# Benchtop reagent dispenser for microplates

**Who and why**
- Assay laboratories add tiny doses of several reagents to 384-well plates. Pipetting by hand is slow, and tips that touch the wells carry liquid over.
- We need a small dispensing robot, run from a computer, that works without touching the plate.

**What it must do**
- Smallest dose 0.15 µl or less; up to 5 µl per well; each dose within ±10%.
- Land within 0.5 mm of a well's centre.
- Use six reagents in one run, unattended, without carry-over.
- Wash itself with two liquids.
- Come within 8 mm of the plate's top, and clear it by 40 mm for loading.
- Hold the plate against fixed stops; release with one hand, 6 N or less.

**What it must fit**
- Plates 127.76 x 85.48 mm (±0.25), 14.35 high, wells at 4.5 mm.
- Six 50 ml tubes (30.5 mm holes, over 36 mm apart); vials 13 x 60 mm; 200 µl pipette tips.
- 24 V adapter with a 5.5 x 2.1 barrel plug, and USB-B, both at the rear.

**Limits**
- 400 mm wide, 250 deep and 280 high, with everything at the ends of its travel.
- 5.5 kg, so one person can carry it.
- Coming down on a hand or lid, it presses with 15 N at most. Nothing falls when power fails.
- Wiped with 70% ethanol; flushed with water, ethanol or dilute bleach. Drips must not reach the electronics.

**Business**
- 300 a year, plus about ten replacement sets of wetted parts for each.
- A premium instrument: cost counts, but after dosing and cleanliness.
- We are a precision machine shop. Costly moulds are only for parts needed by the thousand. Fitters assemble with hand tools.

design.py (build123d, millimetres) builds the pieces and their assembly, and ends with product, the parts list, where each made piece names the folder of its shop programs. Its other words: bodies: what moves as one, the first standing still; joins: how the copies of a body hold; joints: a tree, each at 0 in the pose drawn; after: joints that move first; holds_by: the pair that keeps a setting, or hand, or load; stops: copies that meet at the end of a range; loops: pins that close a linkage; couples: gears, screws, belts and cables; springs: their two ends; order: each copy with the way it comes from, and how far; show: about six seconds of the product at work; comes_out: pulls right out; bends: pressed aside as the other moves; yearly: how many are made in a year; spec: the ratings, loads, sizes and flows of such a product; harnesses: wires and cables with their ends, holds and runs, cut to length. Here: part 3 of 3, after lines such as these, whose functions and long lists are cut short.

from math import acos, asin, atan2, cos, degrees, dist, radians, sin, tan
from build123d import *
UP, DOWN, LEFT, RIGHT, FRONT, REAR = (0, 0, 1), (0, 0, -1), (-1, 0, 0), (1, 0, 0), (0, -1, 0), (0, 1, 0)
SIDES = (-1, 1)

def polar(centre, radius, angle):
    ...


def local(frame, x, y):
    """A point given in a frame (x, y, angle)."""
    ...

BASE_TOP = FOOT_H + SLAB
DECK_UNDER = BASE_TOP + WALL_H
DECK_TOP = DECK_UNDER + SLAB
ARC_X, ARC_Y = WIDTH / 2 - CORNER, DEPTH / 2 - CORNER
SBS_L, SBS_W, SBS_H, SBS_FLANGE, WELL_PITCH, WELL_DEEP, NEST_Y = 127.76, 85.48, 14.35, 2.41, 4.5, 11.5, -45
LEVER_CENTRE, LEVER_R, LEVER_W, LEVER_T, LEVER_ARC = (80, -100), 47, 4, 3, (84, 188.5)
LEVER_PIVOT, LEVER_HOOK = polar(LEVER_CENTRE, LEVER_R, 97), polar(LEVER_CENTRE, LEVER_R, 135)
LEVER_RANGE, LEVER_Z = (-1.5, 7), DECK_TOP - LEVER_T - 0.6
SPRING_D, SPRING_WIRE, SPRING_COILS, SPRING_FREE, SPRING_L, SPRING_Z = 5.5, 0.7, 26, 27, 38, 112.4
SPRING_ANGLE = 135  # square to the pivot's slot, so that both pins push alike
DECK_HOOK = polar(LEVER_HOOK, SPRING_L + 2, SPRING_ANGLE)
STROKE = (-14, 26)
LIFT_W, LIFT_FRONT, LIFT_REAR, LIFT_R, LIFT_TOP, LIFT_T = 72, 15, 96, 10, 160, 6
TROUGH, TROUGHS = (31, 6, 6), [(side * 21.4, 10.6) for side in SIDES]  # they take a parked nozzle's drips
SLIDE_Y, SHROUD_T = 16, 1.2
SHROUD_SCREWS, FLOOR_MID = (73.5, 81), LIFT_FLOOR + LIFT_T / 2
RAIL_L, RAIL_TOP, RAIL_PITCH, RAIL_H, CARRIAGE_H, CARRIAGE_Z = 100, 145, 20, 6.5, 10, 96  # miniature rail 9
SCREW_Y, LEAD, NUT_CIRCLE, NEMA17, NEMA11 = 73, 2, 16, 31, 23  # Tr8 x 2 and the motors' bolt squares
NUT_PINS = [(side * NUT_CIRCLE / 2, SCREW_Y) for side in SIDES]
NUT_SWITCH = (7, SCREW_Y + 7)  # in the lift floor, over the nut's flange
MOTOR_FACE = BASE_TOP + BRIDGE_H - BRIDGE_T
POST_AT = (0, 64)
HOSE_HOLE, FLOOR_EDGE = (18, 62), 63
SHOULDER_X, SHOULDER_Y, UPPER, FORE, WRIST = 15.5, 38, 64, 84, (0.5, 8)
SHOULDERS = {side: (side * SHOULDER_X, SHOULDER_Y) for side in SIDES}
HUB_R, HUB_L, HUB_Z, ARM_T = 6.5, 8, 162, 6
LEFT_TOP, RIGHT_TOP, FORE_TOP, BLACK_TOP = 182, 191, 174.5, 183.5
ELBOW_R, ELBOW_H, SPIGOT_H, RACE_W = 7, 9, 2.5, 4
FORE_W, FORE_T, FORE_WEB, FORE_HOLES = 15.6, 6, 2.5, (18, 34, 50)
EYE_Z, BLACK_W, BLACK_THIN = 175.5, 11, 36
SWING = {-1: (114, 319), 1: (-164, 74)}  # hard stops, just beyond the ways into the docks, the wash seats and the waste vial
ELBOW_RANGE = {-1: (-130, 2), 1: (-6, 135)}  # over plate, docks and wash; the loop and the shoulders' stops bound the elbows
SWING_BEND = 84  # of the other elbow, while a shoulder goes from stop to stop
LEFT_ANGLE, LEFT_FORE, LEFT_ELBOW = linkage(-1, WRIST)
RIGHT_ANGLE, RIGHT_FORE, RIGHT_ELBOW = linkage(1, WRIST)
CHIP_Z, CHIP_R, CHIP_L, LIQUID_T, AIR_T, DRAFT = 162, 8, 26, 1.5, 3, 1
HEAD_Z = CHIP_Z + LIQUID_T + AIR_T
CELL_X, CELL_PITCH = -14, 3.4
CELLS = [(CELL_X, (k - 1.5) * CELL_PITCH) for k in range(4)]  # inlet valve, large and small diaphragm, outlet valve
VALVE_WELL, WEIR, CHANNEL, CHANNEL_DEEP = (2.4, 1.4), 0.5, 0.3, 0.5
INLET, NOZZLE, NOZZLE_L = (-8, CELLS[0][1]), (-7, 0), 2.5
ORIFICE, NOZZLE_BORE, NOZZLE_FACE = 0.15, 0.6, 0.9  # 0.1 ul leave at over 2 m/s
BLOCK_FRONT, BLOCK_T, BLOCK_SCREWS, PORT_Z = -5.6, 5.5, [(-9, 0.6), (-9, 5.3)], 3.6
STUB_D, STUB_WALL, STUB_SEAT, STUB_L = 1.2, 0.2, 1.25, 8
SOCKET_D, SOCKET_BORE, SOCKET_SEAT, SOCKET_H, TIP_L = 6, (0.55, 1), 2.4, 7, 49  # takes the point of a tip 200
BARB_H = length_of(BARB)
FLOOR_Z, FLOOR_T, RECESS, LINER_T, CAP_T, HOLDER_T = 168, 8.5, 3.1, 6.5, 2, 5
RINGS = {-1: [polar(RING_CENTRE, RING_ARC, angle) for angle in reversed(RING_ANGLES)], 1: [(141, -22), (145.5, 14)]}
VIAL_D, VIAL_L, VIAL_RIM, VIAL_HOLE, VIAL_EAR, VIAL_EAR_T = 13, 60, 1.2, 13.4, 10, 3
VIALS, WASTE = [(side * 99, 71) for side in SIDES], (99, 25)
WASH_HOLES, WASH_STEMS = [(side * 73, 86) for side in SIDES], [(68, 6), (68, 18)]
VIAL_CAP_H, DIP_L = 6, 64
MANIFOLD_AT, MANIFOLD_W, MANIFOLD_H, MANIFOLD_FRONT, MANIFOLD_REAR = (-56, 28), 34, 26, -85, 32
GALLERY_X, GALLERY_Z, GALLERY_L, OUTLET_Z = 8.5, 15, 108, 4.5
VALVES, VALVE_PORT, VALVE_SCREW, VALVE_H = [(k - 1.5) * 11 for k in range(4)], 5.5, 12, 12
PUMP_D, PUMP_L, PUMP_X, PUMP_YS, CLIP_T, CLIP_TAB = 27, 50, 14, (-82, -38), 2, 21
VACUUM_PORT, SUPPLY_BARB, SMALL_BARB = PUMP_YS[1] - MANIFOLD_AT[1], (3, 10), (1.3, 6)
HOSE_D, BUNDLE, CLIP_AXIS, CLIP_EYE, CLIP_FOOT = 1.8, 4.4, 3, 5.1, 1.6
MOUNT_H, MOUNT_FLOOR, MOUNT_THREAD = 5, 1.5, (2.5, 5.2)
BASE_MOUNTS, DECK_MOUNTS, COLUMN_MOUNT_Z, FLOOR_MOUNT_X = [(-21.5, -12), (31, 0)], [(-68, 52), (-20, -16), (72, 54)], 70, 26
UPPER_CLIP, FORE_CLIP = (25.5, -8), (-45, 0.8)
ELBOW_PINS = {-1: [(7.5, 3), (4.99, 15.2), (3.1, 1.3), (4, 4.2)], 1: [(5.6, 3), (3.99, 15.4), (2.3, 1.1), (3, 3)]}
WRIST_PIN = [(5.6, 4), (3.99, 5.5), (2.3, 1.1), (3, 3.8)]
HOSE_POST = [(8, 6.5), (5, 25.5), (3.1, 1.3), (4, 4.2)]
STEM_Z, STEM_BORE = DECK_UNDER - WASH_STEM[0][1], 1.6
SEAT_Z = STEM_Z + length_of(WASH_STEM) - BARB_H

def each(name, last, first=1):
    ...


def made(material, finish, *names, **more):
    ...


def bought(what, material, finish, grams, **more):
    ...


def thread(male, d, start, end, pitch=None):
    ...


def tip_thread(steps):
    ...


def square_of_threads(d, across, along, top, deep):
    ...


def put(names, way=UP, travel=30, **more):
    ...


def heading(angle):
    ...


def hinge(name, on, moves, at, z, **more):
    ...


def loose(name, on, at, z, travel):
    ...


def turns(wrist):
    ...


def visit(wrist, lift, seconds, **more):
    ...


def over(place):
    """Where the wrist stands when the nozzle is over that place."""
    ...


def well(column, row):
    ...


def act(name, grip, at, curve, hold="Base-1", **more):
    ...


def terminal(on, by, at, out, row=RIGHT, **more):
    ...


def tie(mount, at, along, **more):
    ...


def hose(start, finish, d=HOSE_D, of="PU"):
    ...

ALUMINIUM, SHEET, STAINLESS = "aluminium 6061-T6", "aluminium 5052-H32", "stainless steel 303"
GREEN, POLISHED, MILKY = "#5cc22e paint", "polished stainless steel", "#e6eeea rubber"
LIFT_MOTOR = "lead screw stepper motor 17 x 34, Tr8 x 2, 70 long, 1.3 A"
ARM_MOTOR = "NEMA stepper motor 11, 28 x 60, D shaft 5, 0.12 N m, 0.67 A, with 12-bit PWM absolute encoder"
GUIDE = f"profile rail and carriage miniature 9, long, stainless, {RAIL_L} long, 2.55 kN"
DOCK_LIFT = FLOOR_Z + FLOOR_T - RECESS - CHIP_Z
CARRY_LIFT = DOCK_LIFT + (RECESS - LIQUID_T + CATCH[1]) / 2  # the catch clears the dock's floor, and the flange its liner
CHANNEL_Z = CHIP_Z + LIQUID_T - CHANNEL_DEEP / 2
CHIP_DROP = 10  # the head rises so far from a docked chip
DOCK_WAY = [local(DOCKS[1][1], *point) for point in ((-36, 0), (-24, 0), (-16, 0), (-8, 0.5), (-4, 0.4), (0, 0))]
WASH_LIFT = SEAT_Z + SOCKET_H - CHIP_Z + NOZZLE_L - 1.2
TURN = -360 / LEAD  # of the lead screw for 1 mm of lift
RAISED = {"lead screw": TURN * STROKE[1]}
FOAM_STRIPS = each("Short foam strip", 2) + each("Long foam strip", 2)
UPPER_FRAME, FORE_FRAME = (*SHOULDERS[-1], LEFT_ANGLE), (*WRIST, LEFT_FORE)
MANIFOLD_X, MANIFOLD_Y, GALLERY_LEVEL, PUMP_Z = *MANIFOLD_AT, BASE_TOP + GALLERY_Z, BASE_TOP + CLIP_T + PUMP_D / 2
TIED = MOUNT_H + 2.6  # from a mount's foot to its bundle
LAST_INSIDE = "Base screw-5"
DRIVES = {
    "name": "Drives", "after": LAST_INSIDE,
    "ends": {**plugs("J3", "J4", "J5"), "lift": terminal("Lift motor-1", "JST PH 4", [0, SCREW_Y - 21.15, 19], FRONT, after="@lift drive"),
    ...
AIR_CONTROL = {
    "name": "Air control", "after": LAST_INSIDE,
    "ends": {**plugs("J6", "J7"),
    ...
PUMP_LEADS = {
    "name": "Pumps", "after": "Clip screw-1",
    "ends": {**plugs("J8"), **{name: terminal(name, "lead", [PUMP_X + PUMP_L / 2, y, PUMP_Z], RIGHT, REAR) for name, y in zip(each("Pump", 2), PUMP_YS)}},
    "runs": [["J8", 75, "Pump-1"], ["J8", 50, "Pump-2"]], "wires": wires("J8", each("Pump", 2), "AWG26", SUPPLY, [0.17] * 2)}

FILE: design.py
SUPPLY_HOSES = [{
    "name": name, "after": "Clip screw-1",
    "ends": {"pump": terminal(f"Pump-{k}", "fitting", [PUMP_X - PUMP_L / 2 - 7, PUMP_YS[k - 1], PUMP_Z], LEFT, UP),
             "barb": terminal(f"Supply barb-{k}", "fitting", [MANIFOLD_X + x, MANIFOLD_Y + y, GALLERY_LEVEL], way, UP)},
    "runs": [["pump", length, "barb"]], "cables": [hose("pump", "barb", 4)]} for k, name, length, x, y, way in (
        (1, "Pressure hose", 61, -GALLERY_X, MANIFOLD_FRONT - SUPPLY_BARB[1], FRONT), (2, "Vacuum hose", 11.1, MANIFOLD_W / 2 + SUPPLY_BARB[1], VACUUM_PORT, RIGHT))]
CONTROL_HOSES = {
    "name": "Control hoses", "after": LAST_INSIDE,
    "ends": {**{name: terminal(name, "fitting", [MANIFOLD_X + MANIFOLD_W / 2 + SMALL_BARB[1], MANIFOLD_Y + y, BASE_TOP + OUTLET_Z], RIGHT, UP, after="@valves")
                for name, y in zip(each("Outlet barb", 4), VALVES)},
             **{name: terminal(name, "fitting", [*local(FORE_FRAME, -CHIP_L - STUB_L / 2, y), HEAD_Z + PORT_Z], heading(LEFT_FORE + 180), UP, after="@arm", keyed="numbered sleeves")
                for name, (_, y) in zip(each("Stub", 4), CELLS)}},
    "holds": {"gather": {"at": [BASE_MOUNTS[0][0], -2, BASE_TOP + TIED], "along": FRONT},
              "base": tie(1, [*BASE_MOUNTS[0], BASE_TOP + TIED], FRONT), "floor": tie(3, [-FLOOR_MOUNT_X, FLOOR_EDGE - TIED, FLOOR_MID + 1], UP, after="@motors"),
              "plate": {"by": "Grommet-1", "at": [*HOSE_HOLE, LIFT_TOP - LIFT_T / 2], "along": UP, "after": "@motors"},
              "upper": {"by": "Hose clip-1", "at": [*local(UPPER_FRAME, *UPPER_CLIP), LEFT_TOP - ARM_T - CLIP_AXIS], "along": heading(LEFT_ANGLE), "after": "@arm"},
              "fore": {"by": "Hose clip-2", "at": [*local(FORE_FRAME, *FORE_CLIP), FORE_TOP - FORE_WEB - CLIP_AXIS], "along": heading(LEFT_FORE), "after": "@arm"}},
    "runs": [*[[name, length, "gather"] for name, length in zip(each("Outlet barb", 4), (20, 32, 43, 55))], ["gather", 10, "base"],
             ["base", 140, [-22, -23, 22], [-24, -22, 40], [-26, 10, 52], [-26, 42, 58], "floor"], ["floor", 100, [-24, 57, 116], [10, 61, 136], "plate"],
             ["plate", 91, [12, 59, 178], [-3, 57, 182], [-20, 60, 170], "upper"], ["upper", 78, [*local(UPPER_FRAME, 52, -3), 167], "fore"],
             *[["fore", length, name] for name, length in zip(each("Stub", 4), (16.9, 15.5, 15.2, 16.1))]],
    "cables": [hose(barb, stub) for barb, stub in zip(each("Outlet barb", 4), each("Stub", 4))]}
WASH_HOSES = [{
    "name": name, "after": "Mount screw-6", "cables": [hose("vial", "stem", 2, "silicone")],
    "ends": {"vial": terminal(f"Dip tube-{k}", "fitting", [*VIALS[k - 1], DECK_TOP + VIAL_RIM + VIAL_CAP_H + 4], UP, after=f"Dip tube-{k}"),
             "stem": terminal(f"Check valve-{k}", "fitting", [*WASH_STEMS[k - 1], STEM_Z - SMALL_BARB[1]], DOWN)},
    "holds": {hold: tie(mount, [*place, DECK_UNDER - MOUNT_H - 1], along) for hold, mount, place, along in holds},
    "runs": [["vial", 136, [SIDES[k - 1] * 106, 82, 160], [SIDES[k - 1] * 84, 92, 153], [*WASH_HOLES[k - 1], DECK_TOP + 4], [*WASH_HOLES[k - 1], DECK_UNDER], "side", *rest, "stem"]]}
    for k, name, holds, rest in (
        (1, "Cleaner hose", [("side", 7, DECK_MOUNTS[0], FRONT), ("front", 6, DECK_MOUNTS[1], RIGHT)], [95, [-48, 6, 112], "front", 100, [40, -10, 111], [60, -1, 104]]),
        (2, "Rinse hose", [("side", 8, DECK_MOUNTS[2], FRONT)], [44, [68.5, 25.5, 102.5], [70, 36, 106]]))]

product = {
    "name": "Microplate reagent dispenser",
    "yearly": 300,
    "pieces": {  # "chrome" is polished nickel plate
        **made(ALUMINIUM, "chrome", "Base", "Deck", "Deck rim", "Left tower", "Right tower", "Left dock floor", "Right dock floor", "Left tube holder",
               "Right tube holder", "Lift slide", "Left upper arm", "Right upper arm", "Port block"),
        **made(ALUMINIUM, "chrome", "Lift plate", threads=[thread(False, 4, [*POST_AT, 0], [*POST_AT, LIFT_T])]),
        **made(ALUMINIUM, "chrome", "Left forearm", threads=[thread(False, 3, [0, 0, -1], [0, 0, -6])]),
        **made(ALUMINIUM, "aluminium", "Column", "Manifold"),
        **made(ALUMINIUM, "aluminium", "Lift floor", threads=[thread(False, 5, [*NUT_SWITCH, 0], [*NUT_SWITCH, LIFT_T + 2], 0.5)]),
        **made("aluminium 6063-T6", "chrome", "Corner post"),
        **made(SHEET, GREEN, "Front panel", "Side panel", "Rear panel", "Shroud"),
        **made(SHEET, "#16261f paint", "Nameplate"),
        **made(SHEET, "aluminium", "Motor bridge", "Board bracket"),
        **made("stainless steel 17-4PH", POLISHED, "Clamp lever"),
        **made("stainless steel 304", POLISHED, "Left dock cap", "Right dock cap", "Clamp spring", "Socket strip"),
        **made("stainless steel 316", "stainless steel", "Stub", "Dip tube", "Wash stem"),
        **made(STAINLESS, POLISHED, "Nest pin", "Datum pin", "Clamp pin", "Head pin", "Lever pin", "Spring anchor"),
        **made(STAINLESS, POLISHED, "Left elbow pin", threads=tip_thread(ELBOW_PINS[-1])),
        **made(STAINLESS, POLISHED, "Right elbow pin", threads=tip_thread(ELBOW_PINS[1])),
        **made(STAINLESS, POLISHED, "Wrist pin", threads=tip_thread(WRIST_PIN)),
        **made(STAINLESS, POLISHED, "Hose post", threads=tip_thread(HOSE_POST)),
        **made("acetal (POM)", "white plastic", "Left dock liner", "Right dock liner"),
        **made("acetal (POM)", "black plastic", "Right forearm"),
        **made("PVC", "grey plastic", "Drip tray", "Drain pipe"),
        **made("COC", "#e4ebc4 clear", "Liquid layer", "Air layer"),
        **made("silicone", MILKY, "Valve pad", "Port seal", "Vial cap"),
        "Inlet socket": {"folder": "socket", "material": "silicone", "finish": "#5fd6b4 rubber"},
        "Wash seat": {"folder": "socket", "material": "silicone", "finish": MILKY},
        **made("FR4", "green", "Controller board"),
        "Foot": {"bought": "FOOT 16x3"},
        **{name: {"bought": "MAGNET 5x2", "finish": "nickel"} for name in ("Head magnet", "Chip magnet", "Dock magnet")},
        **{name: {"bought": size, "finish": "stainless steel"} for name, size in {
            "Base screw": "ISO4762 M4x12", "Front deck screw": "ISO7380 M4x16", "Rear deck screw": "ISO10642 M4x16",
            "Tower screw": "ISO4762 M4x50", "Holder screw": "ISO7380 M4x10", "Dock screw": "ISO10642 M2x16",
            "Carriage screw": "ISO4762 M3x10", "Rail screw": "ISO4762 M3x8", "Lift motor screw": "ISO7380 M3x6",
            "Chassis screw": "ISO4762 M3x8", "Nut screw": "ISO7380 M3x35", "Slide screw": "ISO7380 M3x12", "Shroud screw": "ISO7380 M3x6",
            "Arm motor screw": "ISO7380 M2.5x8", "Set screw": "ISO4026 M3x4", "Stop pin": "ISO2338 3x8",
            "Left inner ring": "BEARING 695", "Left outer ring": "BEARING 695", "Right inner ring": "BEARING 684", "Right outer ring": "BEARING 684",
            "Left dome nut": "DIN1587 M4", "Right dome nut": "DIN1587 M3", "Block screw": "ISO10642 M2x6", "Dowel": "ISO2338 3x8",
            "Valve screw": "ISO4762 M1.6x16", "Clip screw": "ISO7380 M5x8", "Rim screw": "ISO10642 M2.5x12", "Mount screw": "ISO7380 M2.5x6",
            "Hose clip screw": "ISO4762 M2x4", "Standoff": "STANDOFF M3x8", "Board screw": "ISO7380 M3x6"}.items()},
        "Lift motor": bought(LIFT_MOTOR, "laminated steel", "black paint", 214, threads=square_of_threads(3, NEMA17, NEMA17, 0, 4.5)),
        "Lead screw": bought(LIFT_MOTOR, "stainless steel 304", "rolled steel", 26, threads=[thread(True, 8, [0, 0, 13], [0, 0, 79.8], LEAD)]),
        "Lead nut": bought(LIFT_MOTOR, "brass", "brass", 14, threads=[
            thread(False, 8, [0, 0, -5], [0, 0, 10], LEAD), *[thread(False, 3, [x, 0, 0], [x, 0, -3.5]) for x, _ in NUT_PINS]]),
        "Arm motor": bought(ARM_MOTOR, "laminated steel", "black paint", 205, threads=square_of_threads(2.5, NEMA11, NEMA11, 0, 2.5)),
        "Arm shaft": bought(ARM_MOTOR, STAINLESS, "ground steel", 4),
        "Rail": bought(GUIDE, "stainless steel 440C", "ground steel", 38),
        "Carriage": bought(GUIDE, "stainless steel 440C", "ground steel", 26, threads=square_of_threads(3, 15, 16, CARRIAGE_H, 3)),
        "Home sensor": bought("slotted optical sensor, 8 mm slot, 5 V, with leads", "PC", "black plastic", 3),
        "Nut switch": bought("miniature plunger switch M5x0.5, closed when pressed, 1 N, with lock nut and leads", "stainless steel 304", "stainless steel", 3,
                             threads=[thread(True, 5, [0, 0, 0], [0, 0, -7], 0.5)]),
        "USB socket": bought("USB-B socket, right-angled, for soldering", "PBT", "black plastic", 4),
        "Power socket": bought("barrel socket 5.5 x 2.1, 24 V 5 A, right-angled, for soldering", "PBT", "black plastic", 3),
        "Valve": bought("miniature 3/2 solenoid valve, 10 mm, manifold mount with gasket, 24 V 1 W", "PBT", "black plastic", 12),
        "Pump": bought("miniature diaphragm air pump with filter and check valves, 24 V 4 W, 3 l/min, to +100 / -60 kPa", "PPS", "black plastic", 62),
        "Pump clip": bought("P-clip 27 mm, band 12 wide, rubber-lined steel, M5", "steel", "black rubber", 12),
        "Pressure sensor": bought("pressure sensor M10x1, -100 to 150 kPa, 5 V, with seal and leads", "stainless steel 304", "stainless steel", 14,
                                  threads=[thread(True, 10, [0, 0, 0], [0, 0, -7])]),
        "Supply barb": bought("hose barb fitting M5 with seal, hose 2.5 mm", "brass", "brass", 2.2, threads=[thread(True, 5, [0, 0, 0], [0, 0, -4])]),
        "Reservoir": bought("air reservoir 50 ml, stud M5 with seal, -1 to 10 bar", ALUMINIUM, "aluminium", 22, threads=[thread(True, 5, [0, 0, 0], [0, 0, -5])]),
        "Check valve": bought("duckbill check valve, M3 with seal to hose barb 1 mm, opens at 1 kPa", "PEEK", "#c8b79a plastic", 0.1,
                              threads=[thread(True, 3, [0, 0, 0], [0, 0, -3])]),
        "Outlet barb": bought("hose barb fitting M3 with seal, hose 1 mm", "brass", "brass", 0.4, threads=[thread(True, 3, [0, 0, 0], [0, 0, -3])]),
        "Tie mount": bought("saddle cable tie mount 13 x 8, screw M2.5", "PA6", "white plastic", 0.4),
        "Hose clip": bought("P-clip 4.4 mm, band 5 wide, nylon, M2", "PA6", "white plastic", 0.1),
        **{f"{name} foam strip": bought(f"self-adhesive EPDM foam tape 3 x 1, {2 * span - 1:g} long", "foam", "black rubber", 0.06)
           for name, span in (("Short", ARC_X), ("Long", ARC_Y))},
        "Grommet": bought("silicone grommet, hole 8, wall 6, bore 5", "silicone", MILKY, 0.4),
        "Vial": bought("sample vial 13 x 60 with rim", "PP", "#e6eeea clear", 3),
        "Pipette tip": bought("pipette tip 200 ul", "PP", "#d9dc8c clear", 0.3, prop=True),
        "Microplate": bought("microplate, 384 wells, SBS", "PS", "#f1eff8 plastic", 55, prop=True),
    },
    "bodies": {
        "frame": ["Base-1"],
        "lead screw": ["Lead screw-1"],
        "lift": ["Lift slide-1", "Lift plate-1", "Lift floor-1", "Shroud-1", "Rail-1", "Lead nut-1", "Nut switch-1", "Hose post-1", "Grommet-1", *each("Tie mount", 4, 3), *each("Rail screw", 5),
                 *each("Mount screw", 4, 3), *each("Nut screw", 2), *each("Slide screw", 4), *each("Shroud screw", 4), *each("Arm motor", 2), *each("Arm motor screw", 8)],
        **{f"{side.lower()} upper arm": [*[f"{side} {name}-1" for name in ("upper arm", "elbow pin", "dome nut")], *each(f"{side} inner ring", 2),
                                         f"Arm shaft-{k}", f"Stop pin-{k}", *each("Set screw", 2 * k, 2 * k - 1), *["Hose clip-1", "Hose clip screw-1"] * (k == 1)]
           for k, side in enumerate(("Left", "Right"), 1)},
        "left forearm": ["Left forearm-1", *each("Left outer ring", 2), "Right inner ring-3", "Wrist pin-1", "Hose clip-2", "Hose clip screw-2", "Port block-1", *each("Block screw", 2),
                         *each("Stub", 4), *each("Port seal", 4), *each("Head pin", 2), *each("Head magnet", 3)],
        "chip": ["Liquid layer-1", "Valve pad-1", "Air layer-1", *each("Chip magnet", 3), "Inlet socket-1"],
        "right forearm": ["Right forearm-1", *each("Right outer ring", 3)],
        "clamp": ["Clamp lever-1", *each("Clamp pin", 2), "Lever pin-1", "Spring anchor-1"],
        "plate": ["Microplate-1"], "tip": ["Pipette tip-1"], "waste vial": ["Vial-3"],
    },
    "joins": [  # "press" on rubber is a stretch over a barb or tube, or a squeeze in a bore
        *[[foot, "Base-1", "glue"] for foot in each("Foot", 4)], ["Nameplate-1", "Front panel-1", "glue"],
        *[[strip, "Base-1", "glue"] for strip in FOAM_STRIPS], ["Socket strip-1", "Rear panel-1", "glue"],
        *[[pipe, on, "glue"] for pipe in each("Drain pipe", 2) for on in ("Drip tray-1", "Base-1")],
        ["Deck rim-1", "Deck-1", "glue"],  # a film of sealant
        *[[f"{name} socket-1", "Controller board-1", "glue"] for name in ("USB", "Power")],  # solder
        ["Lift floor-1", "Lead nut-1", "rests"],
        *[[f"Dowel-{4 * k + n}", on, "press"] for k, on in enumerate(("Column-1", "Left tower-1", "Right tower-1")) for n in (1, 2, 3, 4)],
        *[[pin, "Deck-1", "press"] for pin in each("Nest pin", 5) + each("Datum pin", 2) + each("Wash stem", 2) + ["Spring anchor-2"]],
        *[[pin, "Clamp lever-1", "press"] for pin in each("Clamp pin", 2) + ["Lever pin-1", "Spring anchor-1"]],
        *[[f"Dock magnet-{k}", f"{'Left' if k < 5 else 'Right'} dock floor-1", "glue"] for k in range(1, 7)],
        *[join for k in (1, 2) for join in (
            [f"Vial-{k}", "Deck-1", "rests"], [f"Vial cap-{k}", f"Vial-{k}", "press"], [f"Dip tube-{k}", f"Vial cap-{k}", "press"],
            [f"Wash seat-{k}", f"Wash stem-{k}", "press"], [f"Pump-{k}", f"Pump clip-{k}", "clamp"],
            [f"Head pin-{k}", "Left forearm-1", "glue"], [f"Left outer ring-{k}", "Left forearm-1", "press"])],
        *[[ring, "Right forearm-1", "press"] for ring in each("Right outer ring", 3)],
        *[[piece, "Port block-1", "glue"] for piece in each("Stub", 4) + each("Head magnet", 3, 2)],
        *[[seal, "Port block-1", "press"] for seal in each("Port seal", 4)],
        *[[standoff, "Board bracket-1", "press"] for standoff in each("Standoff", 4)],  # self-clinching
        ["Stop pin-1", "Left upper arm-1", "press"], ["Stop pin-2", "Right upper arm-1", "press"],
        ["Head magnet-1", "Left forearm-1", "glue"],
        ["Liquid layer-1", "Air layer-1", "weld"], ["Inlet socket-1", "Air layer-1", "press"],
        # this glue is threadlocker, which the other screws in metal get too
        *[[f"Set screw-{k}", f"{'Left' if k < 3 else 'Right'} upper arm-1", "glue"] for k in range(1, 5)],
        *[[f"{side} dome nut-1", f"{side} elbow pin-1", "glue"] for side in ("Left", "Right")],
        ["Wrist pin-1", "Left forearm-1", "glue"],
    ],
    "joints": [
        hinge("lead screw", "frame", "lead screw", (0, SCREW_Y), MOTOR_FACE, range=[TURN * end for end in reversed(STROKE)]),
        {"name": "lift", "type": "slide", "on": "frame", "moves": "lift", "at": [0, SLIDE_Y, CARRIAGE_Z], "axis": UP, "range": STROKE},
        hinge("left shoulder", "lift", "left upper arm", SHOULDERS[-1], HUB_Z, range=[end - LEFT_ANGLE for end in SWING[-1]],
              after=RAISED | {"right elbow": (RIGHT_ANGLE - RIGHT_FORE) % 360 - SWING_BEND}),
        hinge("right shoulder", "lift", "right upper arm", SHOULDERS[1], HUB_Z, range=[end - RIGHT_ANGLE for end in SWING[1]],
              after=RAISED | {"left elbow": SWING_BEND - (LEFT_FORE - LEFT_ANGLE) % 360}),
        hinge("left elbow", "left upper arm", "left forearm", LEFT_ELBOW, FORE_TOP, range=ELBOW_RANGE[-1], after=RAISED),
        hinge("right elbow", "right upper arm", "right forearm", RIGHT_ELBOW, BLACK_TOP, range=ELBOW_RANGE[1], after=RAISED),
        hinge("clamp", "frame", "clamp", LEVER_PIVOT, LEVER_Z, range=LEVER_RANGE),  # its pivot also floats in a slot
        loose("plate", "frame", (0, NEST_Y), DECK_TOP, 150) | {"after": {"clamp": LEVER_RANGE[1]}},
        {"name": "chip", "type": "slide", "on": "left forearm", "moves": "chip", "at": [*WRIST, HEAD_Z], "axis": DOWN, "range": [0, CHIP_DROP],
         "comes_out": True, "holds_by": ["Head magnet-1", "Chip magnet-1"], "after": turns(well(12, 8))},
        loose("tip", "chip", local((*WRIST, LEFT_FORE), *INLET), HEAD_Z + SOCKET_H, 20) | {"holds_by": ["Inlet socket-1", "Pipette tip-1"]},
        loose("waste vial", "frame", WASTE, FLOOR_Z, 160),
    ],
    "loops": [{"between": ["left forearm", "right forearm"], "at": [*WRIST, EYE_Z + RACE_W / 2], "axis": UP}],
    "couples": [{"follows": "lift", "drive": "lead screw", "ratio": 1 / TURN, "between": ["Lead nut-1", "Lead screw-1"]}],
    "stops": [
        {"joint": "lift", "at": STROKE[0], "between": ["Lift slide-1", "Base-1"]},
        {"joint": "lift", "at": STROKE[1], "between": ["Lift slide-1", "Deck-1"]},
        *[{"joint": "left shoulder", "at": end - LEFT_ANGLE, "between": ["Stop pin-1", "Lift plate-1"]} for end in SWING[-1]],
        *[{"joint": "right shoulder", "at": end - RIGHT_ANGLE, "between": ["Stop pin-2", "Lift plate-1"]} for end in SWING[1]],
        *[{"joint": "clamp", "at": end, "between": ["Spring anchor-1", "Deck-1"]} for end in LEVER_RANGE],
    ],
    "bends": [[seal, "Air layer-1"] for seal in each("Port seal", 4)],
    "springs": [{"copy": "Clamp spring-1", "from": ["clamp", [*polar(LEVER_HOOK, 1, SPRING_ANGLE), SPRING_Z]],
                 "to": ["frame", [*polar(DECK_HOOK, -1, SPRING_ANGLE), SPRING_Z]]}],
    "order": [
        {"put": ["Base-1"]}, put(each("Foot", 4), DOWN), put(each("Tie mount", 2) + FOAM_STRIPS), put(each("Mount screw", 2)),
        {"group": "board", "steps": [{"put": ["Board bracket-1"]}, put(each("Standoff", 4), RIGHT)]},
        put("@board"), put(each("Chassis screw", 6, 5)),         {"group": "controller", "steps": [{"put": ["Controller board-1"]}, put(["USB socket-1", "Power socket-1"], LEFT)]},
        put("@controller", LEFT), put(each("Board screw", 4), LEFT),
        {"group": "valves", "steps": [
            {"put": ["Manifold-1"]}, put(each("Valve", 4)), put(each("Valve screw", 8)), put(each("Outlet barb", 4), RIGHT),
            put("Supply barb-1", FRONT), put("Supply barb-2", RIGHT), put(each("Pressure sensor", 2), REAR), put(each("Reservoir", 2))]},
        put("@valves"), put(each("Base screw", 8, 7), DOWN),
        {"group": "pumps", "steps": [{"put": each("Pump clip", 2)}, put(each("Pump", 2), LEFT, 60)]},
        put("@pumps", travel=40), put(each("Clip screw", 2)),
        {"group": "lift drive", "steps": [{"put": ["Lift motor-1", "Lead screw-1"]}, put("Motor bridge-1", travel=115), put(each("Lift motor screw", 4))]},
        put("@lift drive"), put("Home sensor-1"), put(each("Chassis screw", 4) + each("Chassis screw", 8, 7)),
        {"group": "nut", "steps": [{"put": ["Lead nut-1"]}, put(each("Nut screw", 2), DOWN, 45)]}, put("@nut", travel=45),
        {"group": "lift", "steps": [
            {"put": ["Lift floor-1"]}, put("Nut switch-1"), put(each("Tie mount", 4, 3), FRONT, 10), put(each("Mount screw", 4, 3), FRONT), put("Lift slide-1", FRONT),
            put(each("Slide screw", 2), FRONT), put(["Rail-1", "Carriage-1"], FRONT), put(["Rail screw-1", "Rail screw-5"], FRONT),
            put(each("Rail screw", 3, 2), FRONT, aside={"Carriage-1": [0, 0, -24]}), put("Rail screw-4", FRONT, aside={"Carriage-1": [0, 0, 8]}),
            {"group": "motors", "steps": [{"put": ["Lift plate-1"]}, put("Grommet-1"), put(each("Arm motor", 2) + each("Arm shaft", 2), DOWN), put(each("Arm motor screw", 8))]},
            put("@motors", travel=70), put(each("Slide screw", 4, 3)), put("Hose post-1"), put("Shroud-1", REAR, 90),
            put(each("Shroud screw", 2), LEFT), put(each("Shroud screw", 4, 3), RIGHT),
            {"group": "column", "steps": [{"put": ["Column-1"]}, put(each("Dowel", 2), DOWN), put(each("Dowel", 4, 3)), put("Tie mount-5", FRONT), put("Mount screw-5", FRONT)]},
            put("@column", FRONT), put(each("Carriage screw", 4), FRONT)]},
        put("@lift", travel=120), put(each("Base screw", 6, 5), DOWN),
        {"group": "tray", "steps": [{"put": ["Drip tray-1"]}, put(each("Drain pipe", 2), DOWN)]}, put("@tray", travel=100),
        put(each("Corner post", 4)), put(each("Base screw", 4), DOWN),
        put(["Front panel-1", "Side panel-1", "Side panel-2", "Rear panel-1"], travel=110), put("Nameplate-1", FRONT), put("Socket strip-1", REAR),
        {"group": "deck", "steps": [
            {"put": ["Deck-1"]}, put(each("Nest pin", 5) + each("Datum pin", 2) + ["Deck rim-1"]), put(each("Rim screw", 2)), put(each("Wash stem", 2), DOWN, 40),
            put(["Spring anchor-2", *each("Check valve", 2), *each("Tie mount", 8, 6)], DOWN), put(each("Mount screw", 8, 6), DOWN), put(each("Wash seat", 2)),
            {"group": "clamp", "steps": [{"put": ["Clamp lever-1"]}, put(each("Clamp pin", 2))]},
            put("@clamp"), put(["Lever pin-1", "Spring anchor-1"], DOWN), put("Clamp spring-1", DOWN)]},
        put("@deck", travel=90), put(each("Front deck screw", 2) + each("Rear deck screw", 2)),
        {"group": "towers", "steps": [{"put": ["Left tower-1", "Right tower-1"]},
                                      put(each("Dowel", 6, 5) + each("Dowel", 10, 9), DOWN), put(each("Dowel", 8, 7) + each("Dowel", 12, 11))]},
        put("@towers"),
        {"group": "docks", "steps": [
            {"put": ["Left dock floor-1", "Right dock floor-1"]}, put(each("Dock magnet", 6), DOWN), put(["Left dock liner-1", "Right dock liner-1"]),
            put(["Left dock cap-1", "Right dock cap-1"]), put(each("Dock screw", 5)),
            put(["Left tube holder-1", "Right tube holder-1"], DOWN), put(each("Holder screw", 4), DOWN)]},
        put("@docks"), put(each("Tower screw", 4), DOWN, 60),
        {"group": "arm", "steps": [
            {"put": ["Left forearm-1"]}, *[put([f"Left inner ring-{k}", f"Left outer ring-{k}"], DOWN) for k in (2, 1)],
            put(each("Head pin", 2) + ["Head magnet-1"], DOWN),
            {"group": "ports", "steps": [{"put": ["Port block-1"]}, put(each("Stub", 4), heading(LEFT_FORE + 180)), put(each("Port seal", 4) + each("Head magnet", 3, 2), DOWN)]},
            put("@ports", DOWN), *map(put, each("Block screw", 2)),
            {"group": "link", "steps": [{"put": ["Right forearm-1"]}, *[put([f"Right inner ring-{k}", f"Right outer ring-{k}"], DOWN) for k in (3, 2, 1)]]},
            put("@link"), put("Wrist pin-1"), put(["Left upper arm-1", "Right upper arm-1"]),
            put(["Left elbow pin-1", "Right elbow pin-1", *each("Stop pin", 2), *each("Hose clip", 2)], DOWN), put(each("Hose clip screw", 2), DOWN),
            put(["Left dome nut-1", "Right dome nut-1"]),
            {"group": "chip", "steps": [{"put": ["Air layer-1"]}, put(["Valve pad-1", *each("Chip magnet", 3)], DOWN), put("Liquid layer-1", DOWN), put("Inlet socket-1")]},
            put("@chip", DOWN)]},
        put("@arm"), put(each("Set screw", 2), heading(LEFT_ANGLE + 180), 5), put(each("Set screw", 4, 3), heading(RIGHT_ANGLE + 180), 5), put("Pipette tip-1"),
        put(each("Vial", 3), travel=65), put(each("Vial cap", 2)), put(each("Dip tube", 2), travel=70), put("Microplate-1", travel=16),
    ],
    "spec": {  # 24 V come from an outside adapter
        "size": [350, 212, None], "grams": 4500, "volts": 24, "watts": 50, "range_c": [4, 40],
        "mates": [["Deck-1", "SBS nest"], ["Microplate-1", "wells 384"], ["Left tube holder-1", "tube 50 hole"]],
        "wetted": ["Inlet socket-1", "Air layer-1", "Valve pad-1", "Liquid layer-1",
                   *[copy for name in ("Vial", "Vial cap", "Dip tube", "Check valve", "Wash stem", "Wash seat") for copy in each(name, 2)]],
        "meets": ["water", "ethanol", "bleach"],
        "work": [{"drive": "lead screw", "by": "motor", "out": "lift", "travel": STROKE[1] - STROKE[0], "newtons": 15, "rated": 45}],  # at 0.225 A
        "flows": [
            *[{"of": "water", "bar": bar, "bore": bore_d, "in": [*local(FORE_FRAME, *start), high], "out": [*local(FORE_FRAME, *end), low]} for bar, bore_d, start, high, end, low in (
                (0, 0.25, INLET, HEAD_Z + BARB_H - 0.5, (CELL_X + 1, INLET[1]), CHANNEL_Z), (1, 0.25, CELLS[0], CHANNEL_Z, CELLS[3], CHANNEL_Z),
                (1, ORIFICE, (CELL_X + WEIR + CHANNEL, CELLS[3][1]), CHANNEL_Z, NOZZLE, CHIP_Z - NOZZLE_L + 0.3))],
            {"of": "air", "bar": 1, "bore": 0.8, "in": [MANIFOLD_X - GALLERY_X, MANIFOLD_Y + MANIFOLD_FRONT - 9, GALLERY_LEVEL],
             "out": [MANIFOLD_X - VALVE_PORT, MANIFOLD_Y + VALVES[0], BASE_TOP + MANIFOLD_H + 1]},
            {"of": "air", "bar": 1, "bore": 0.5, "in": [*local(FORE_FRAME, -CHIP_L - 3, CELLS[0][1]), HEAD_Z + PORT_Z],
             "out": [*local(FORE_FRAME, *CELLS[0]), CHIP_Z + LIQUID_T + 1]},
            {"of": "water", "bar": 0, "bore": 0.5, "in": [*WASH_STEMS[0], STEM_Z - 5], "out": [*WASH_STEMS[0], SEAT_Z + SOCKET_H - 1]}],
        "loads": [{"in": "Manifold-1", "bar": 1}, {"on": "Port block-1", "newtons": 7},  # the pull as the head leaves a docked chip
                  *[{"on": f"{side} tube holder-1", "newtons": 0.7 * len(RINGS[k])} for side, k in zip(("Left", "Right"), SIDES)]],
        "acts": [
            act("tube from hole", "Left tube holder-1", [*RINGS[-1][0], FLOOR_Z], [[0, 0.6], [100, 0.6]], mate="tube 50"),
            act("push the tip into its socket", "Pipette tip-1", [*local(FORE_FRAME, *INLET), HEAD_Z + TIP_L - 5], [[6, 0], [4, 0], [0, 2]],
                joint="tip", hold="Air layer-1", by=[["Pipette tip-1", "Inlet socket-1"]]),
            act("pull the chip off the head", "Air layer-1", [*local(FORE_FRAME, *BLOCK_SCREWS[0]), HEAD_Z - AIR_T / 2], [[0, 6.4], [0.5, 6], [2, 2.3], [5, 0.5], [CHIP_DROP, 0.1]],
                joint="chip", hold="Left forearm-1", by=[*each("Head magnet", 3), *each("Chip magnet", 3)]),
            act("swing the clamp lever open", "Clamp lever-1", [*polar(LEVER_CENTRE, LEVER_R, LEVER_ARC[1]), LEVER_Z + LEVER_T / 2], [[0, 3.4], [LEVER_RANGE[1], 4.7]],
                joint="clamp", by=["Clamp spring-1"]),
            act("plate in nest", "Microplate-1", [0, NEST_Y, DECK_TOP + SBS_H / 2], [[20, -0.5], [0, -0.5]], joint="plate"),  # with the lever held open
            act("lift the plate out", "Microplate-1", [0, NEST_Y, DECK_TOP + SBS_H / 2], [[0, 0.5], [20, 0.5]], joint="plate"),
            act("push the waste vial up", "Vial-3", [*WASTE, FLOOR_Z + FLOOR_T - VIAL_L], [[0, 0.03], [25, 0.03]], joint="waste vial")],
    },
    "harnesses": [DRIVES, AIR_CONTROL, PUMP_LEADS, *SUPPLY_HOSES, CONTROL_HOSES, *WASH_HOSES],
    "show": [
        visit(well(1, 1), 0, 0.5), visit(well(1, 1), STROKE[0], 0.4),
        *[visit(well(column, row), STROKE[0], 0.2) for column, row in ((12, 1), (24, 1), (24, 8), (12, 8), (1, 8), (1, 16), (12, 16), (24, 16))],
        visit(well(24, 8), 0, 0.3), *[visit(over(WASH_STEMS[0]), lift, 0.3) for lift in (0, WASH_LIFT, CARRY_LIFT)],
        *[visit(point, CARRY_LIFT, 0.1) for point in DOCK_WAY],
        *[visit(DOCK_WAY[-1], DOCK_LIFT + drop, 0.25, chip=drop) for drop in (0, CHIP_DROP, 0)],
        *[visit(point, CARRY_LIFT, 0.1) for point in reversed(DOCK_WAY)],
        visit(well(18, 1), CARRY_LIFT, 0.3), visit(over(TROUGHS[1]), 0, 0.4), {"move": {"clamp": LEVER_RANGE[1]}, "seconds": 0.4},
    ],
}
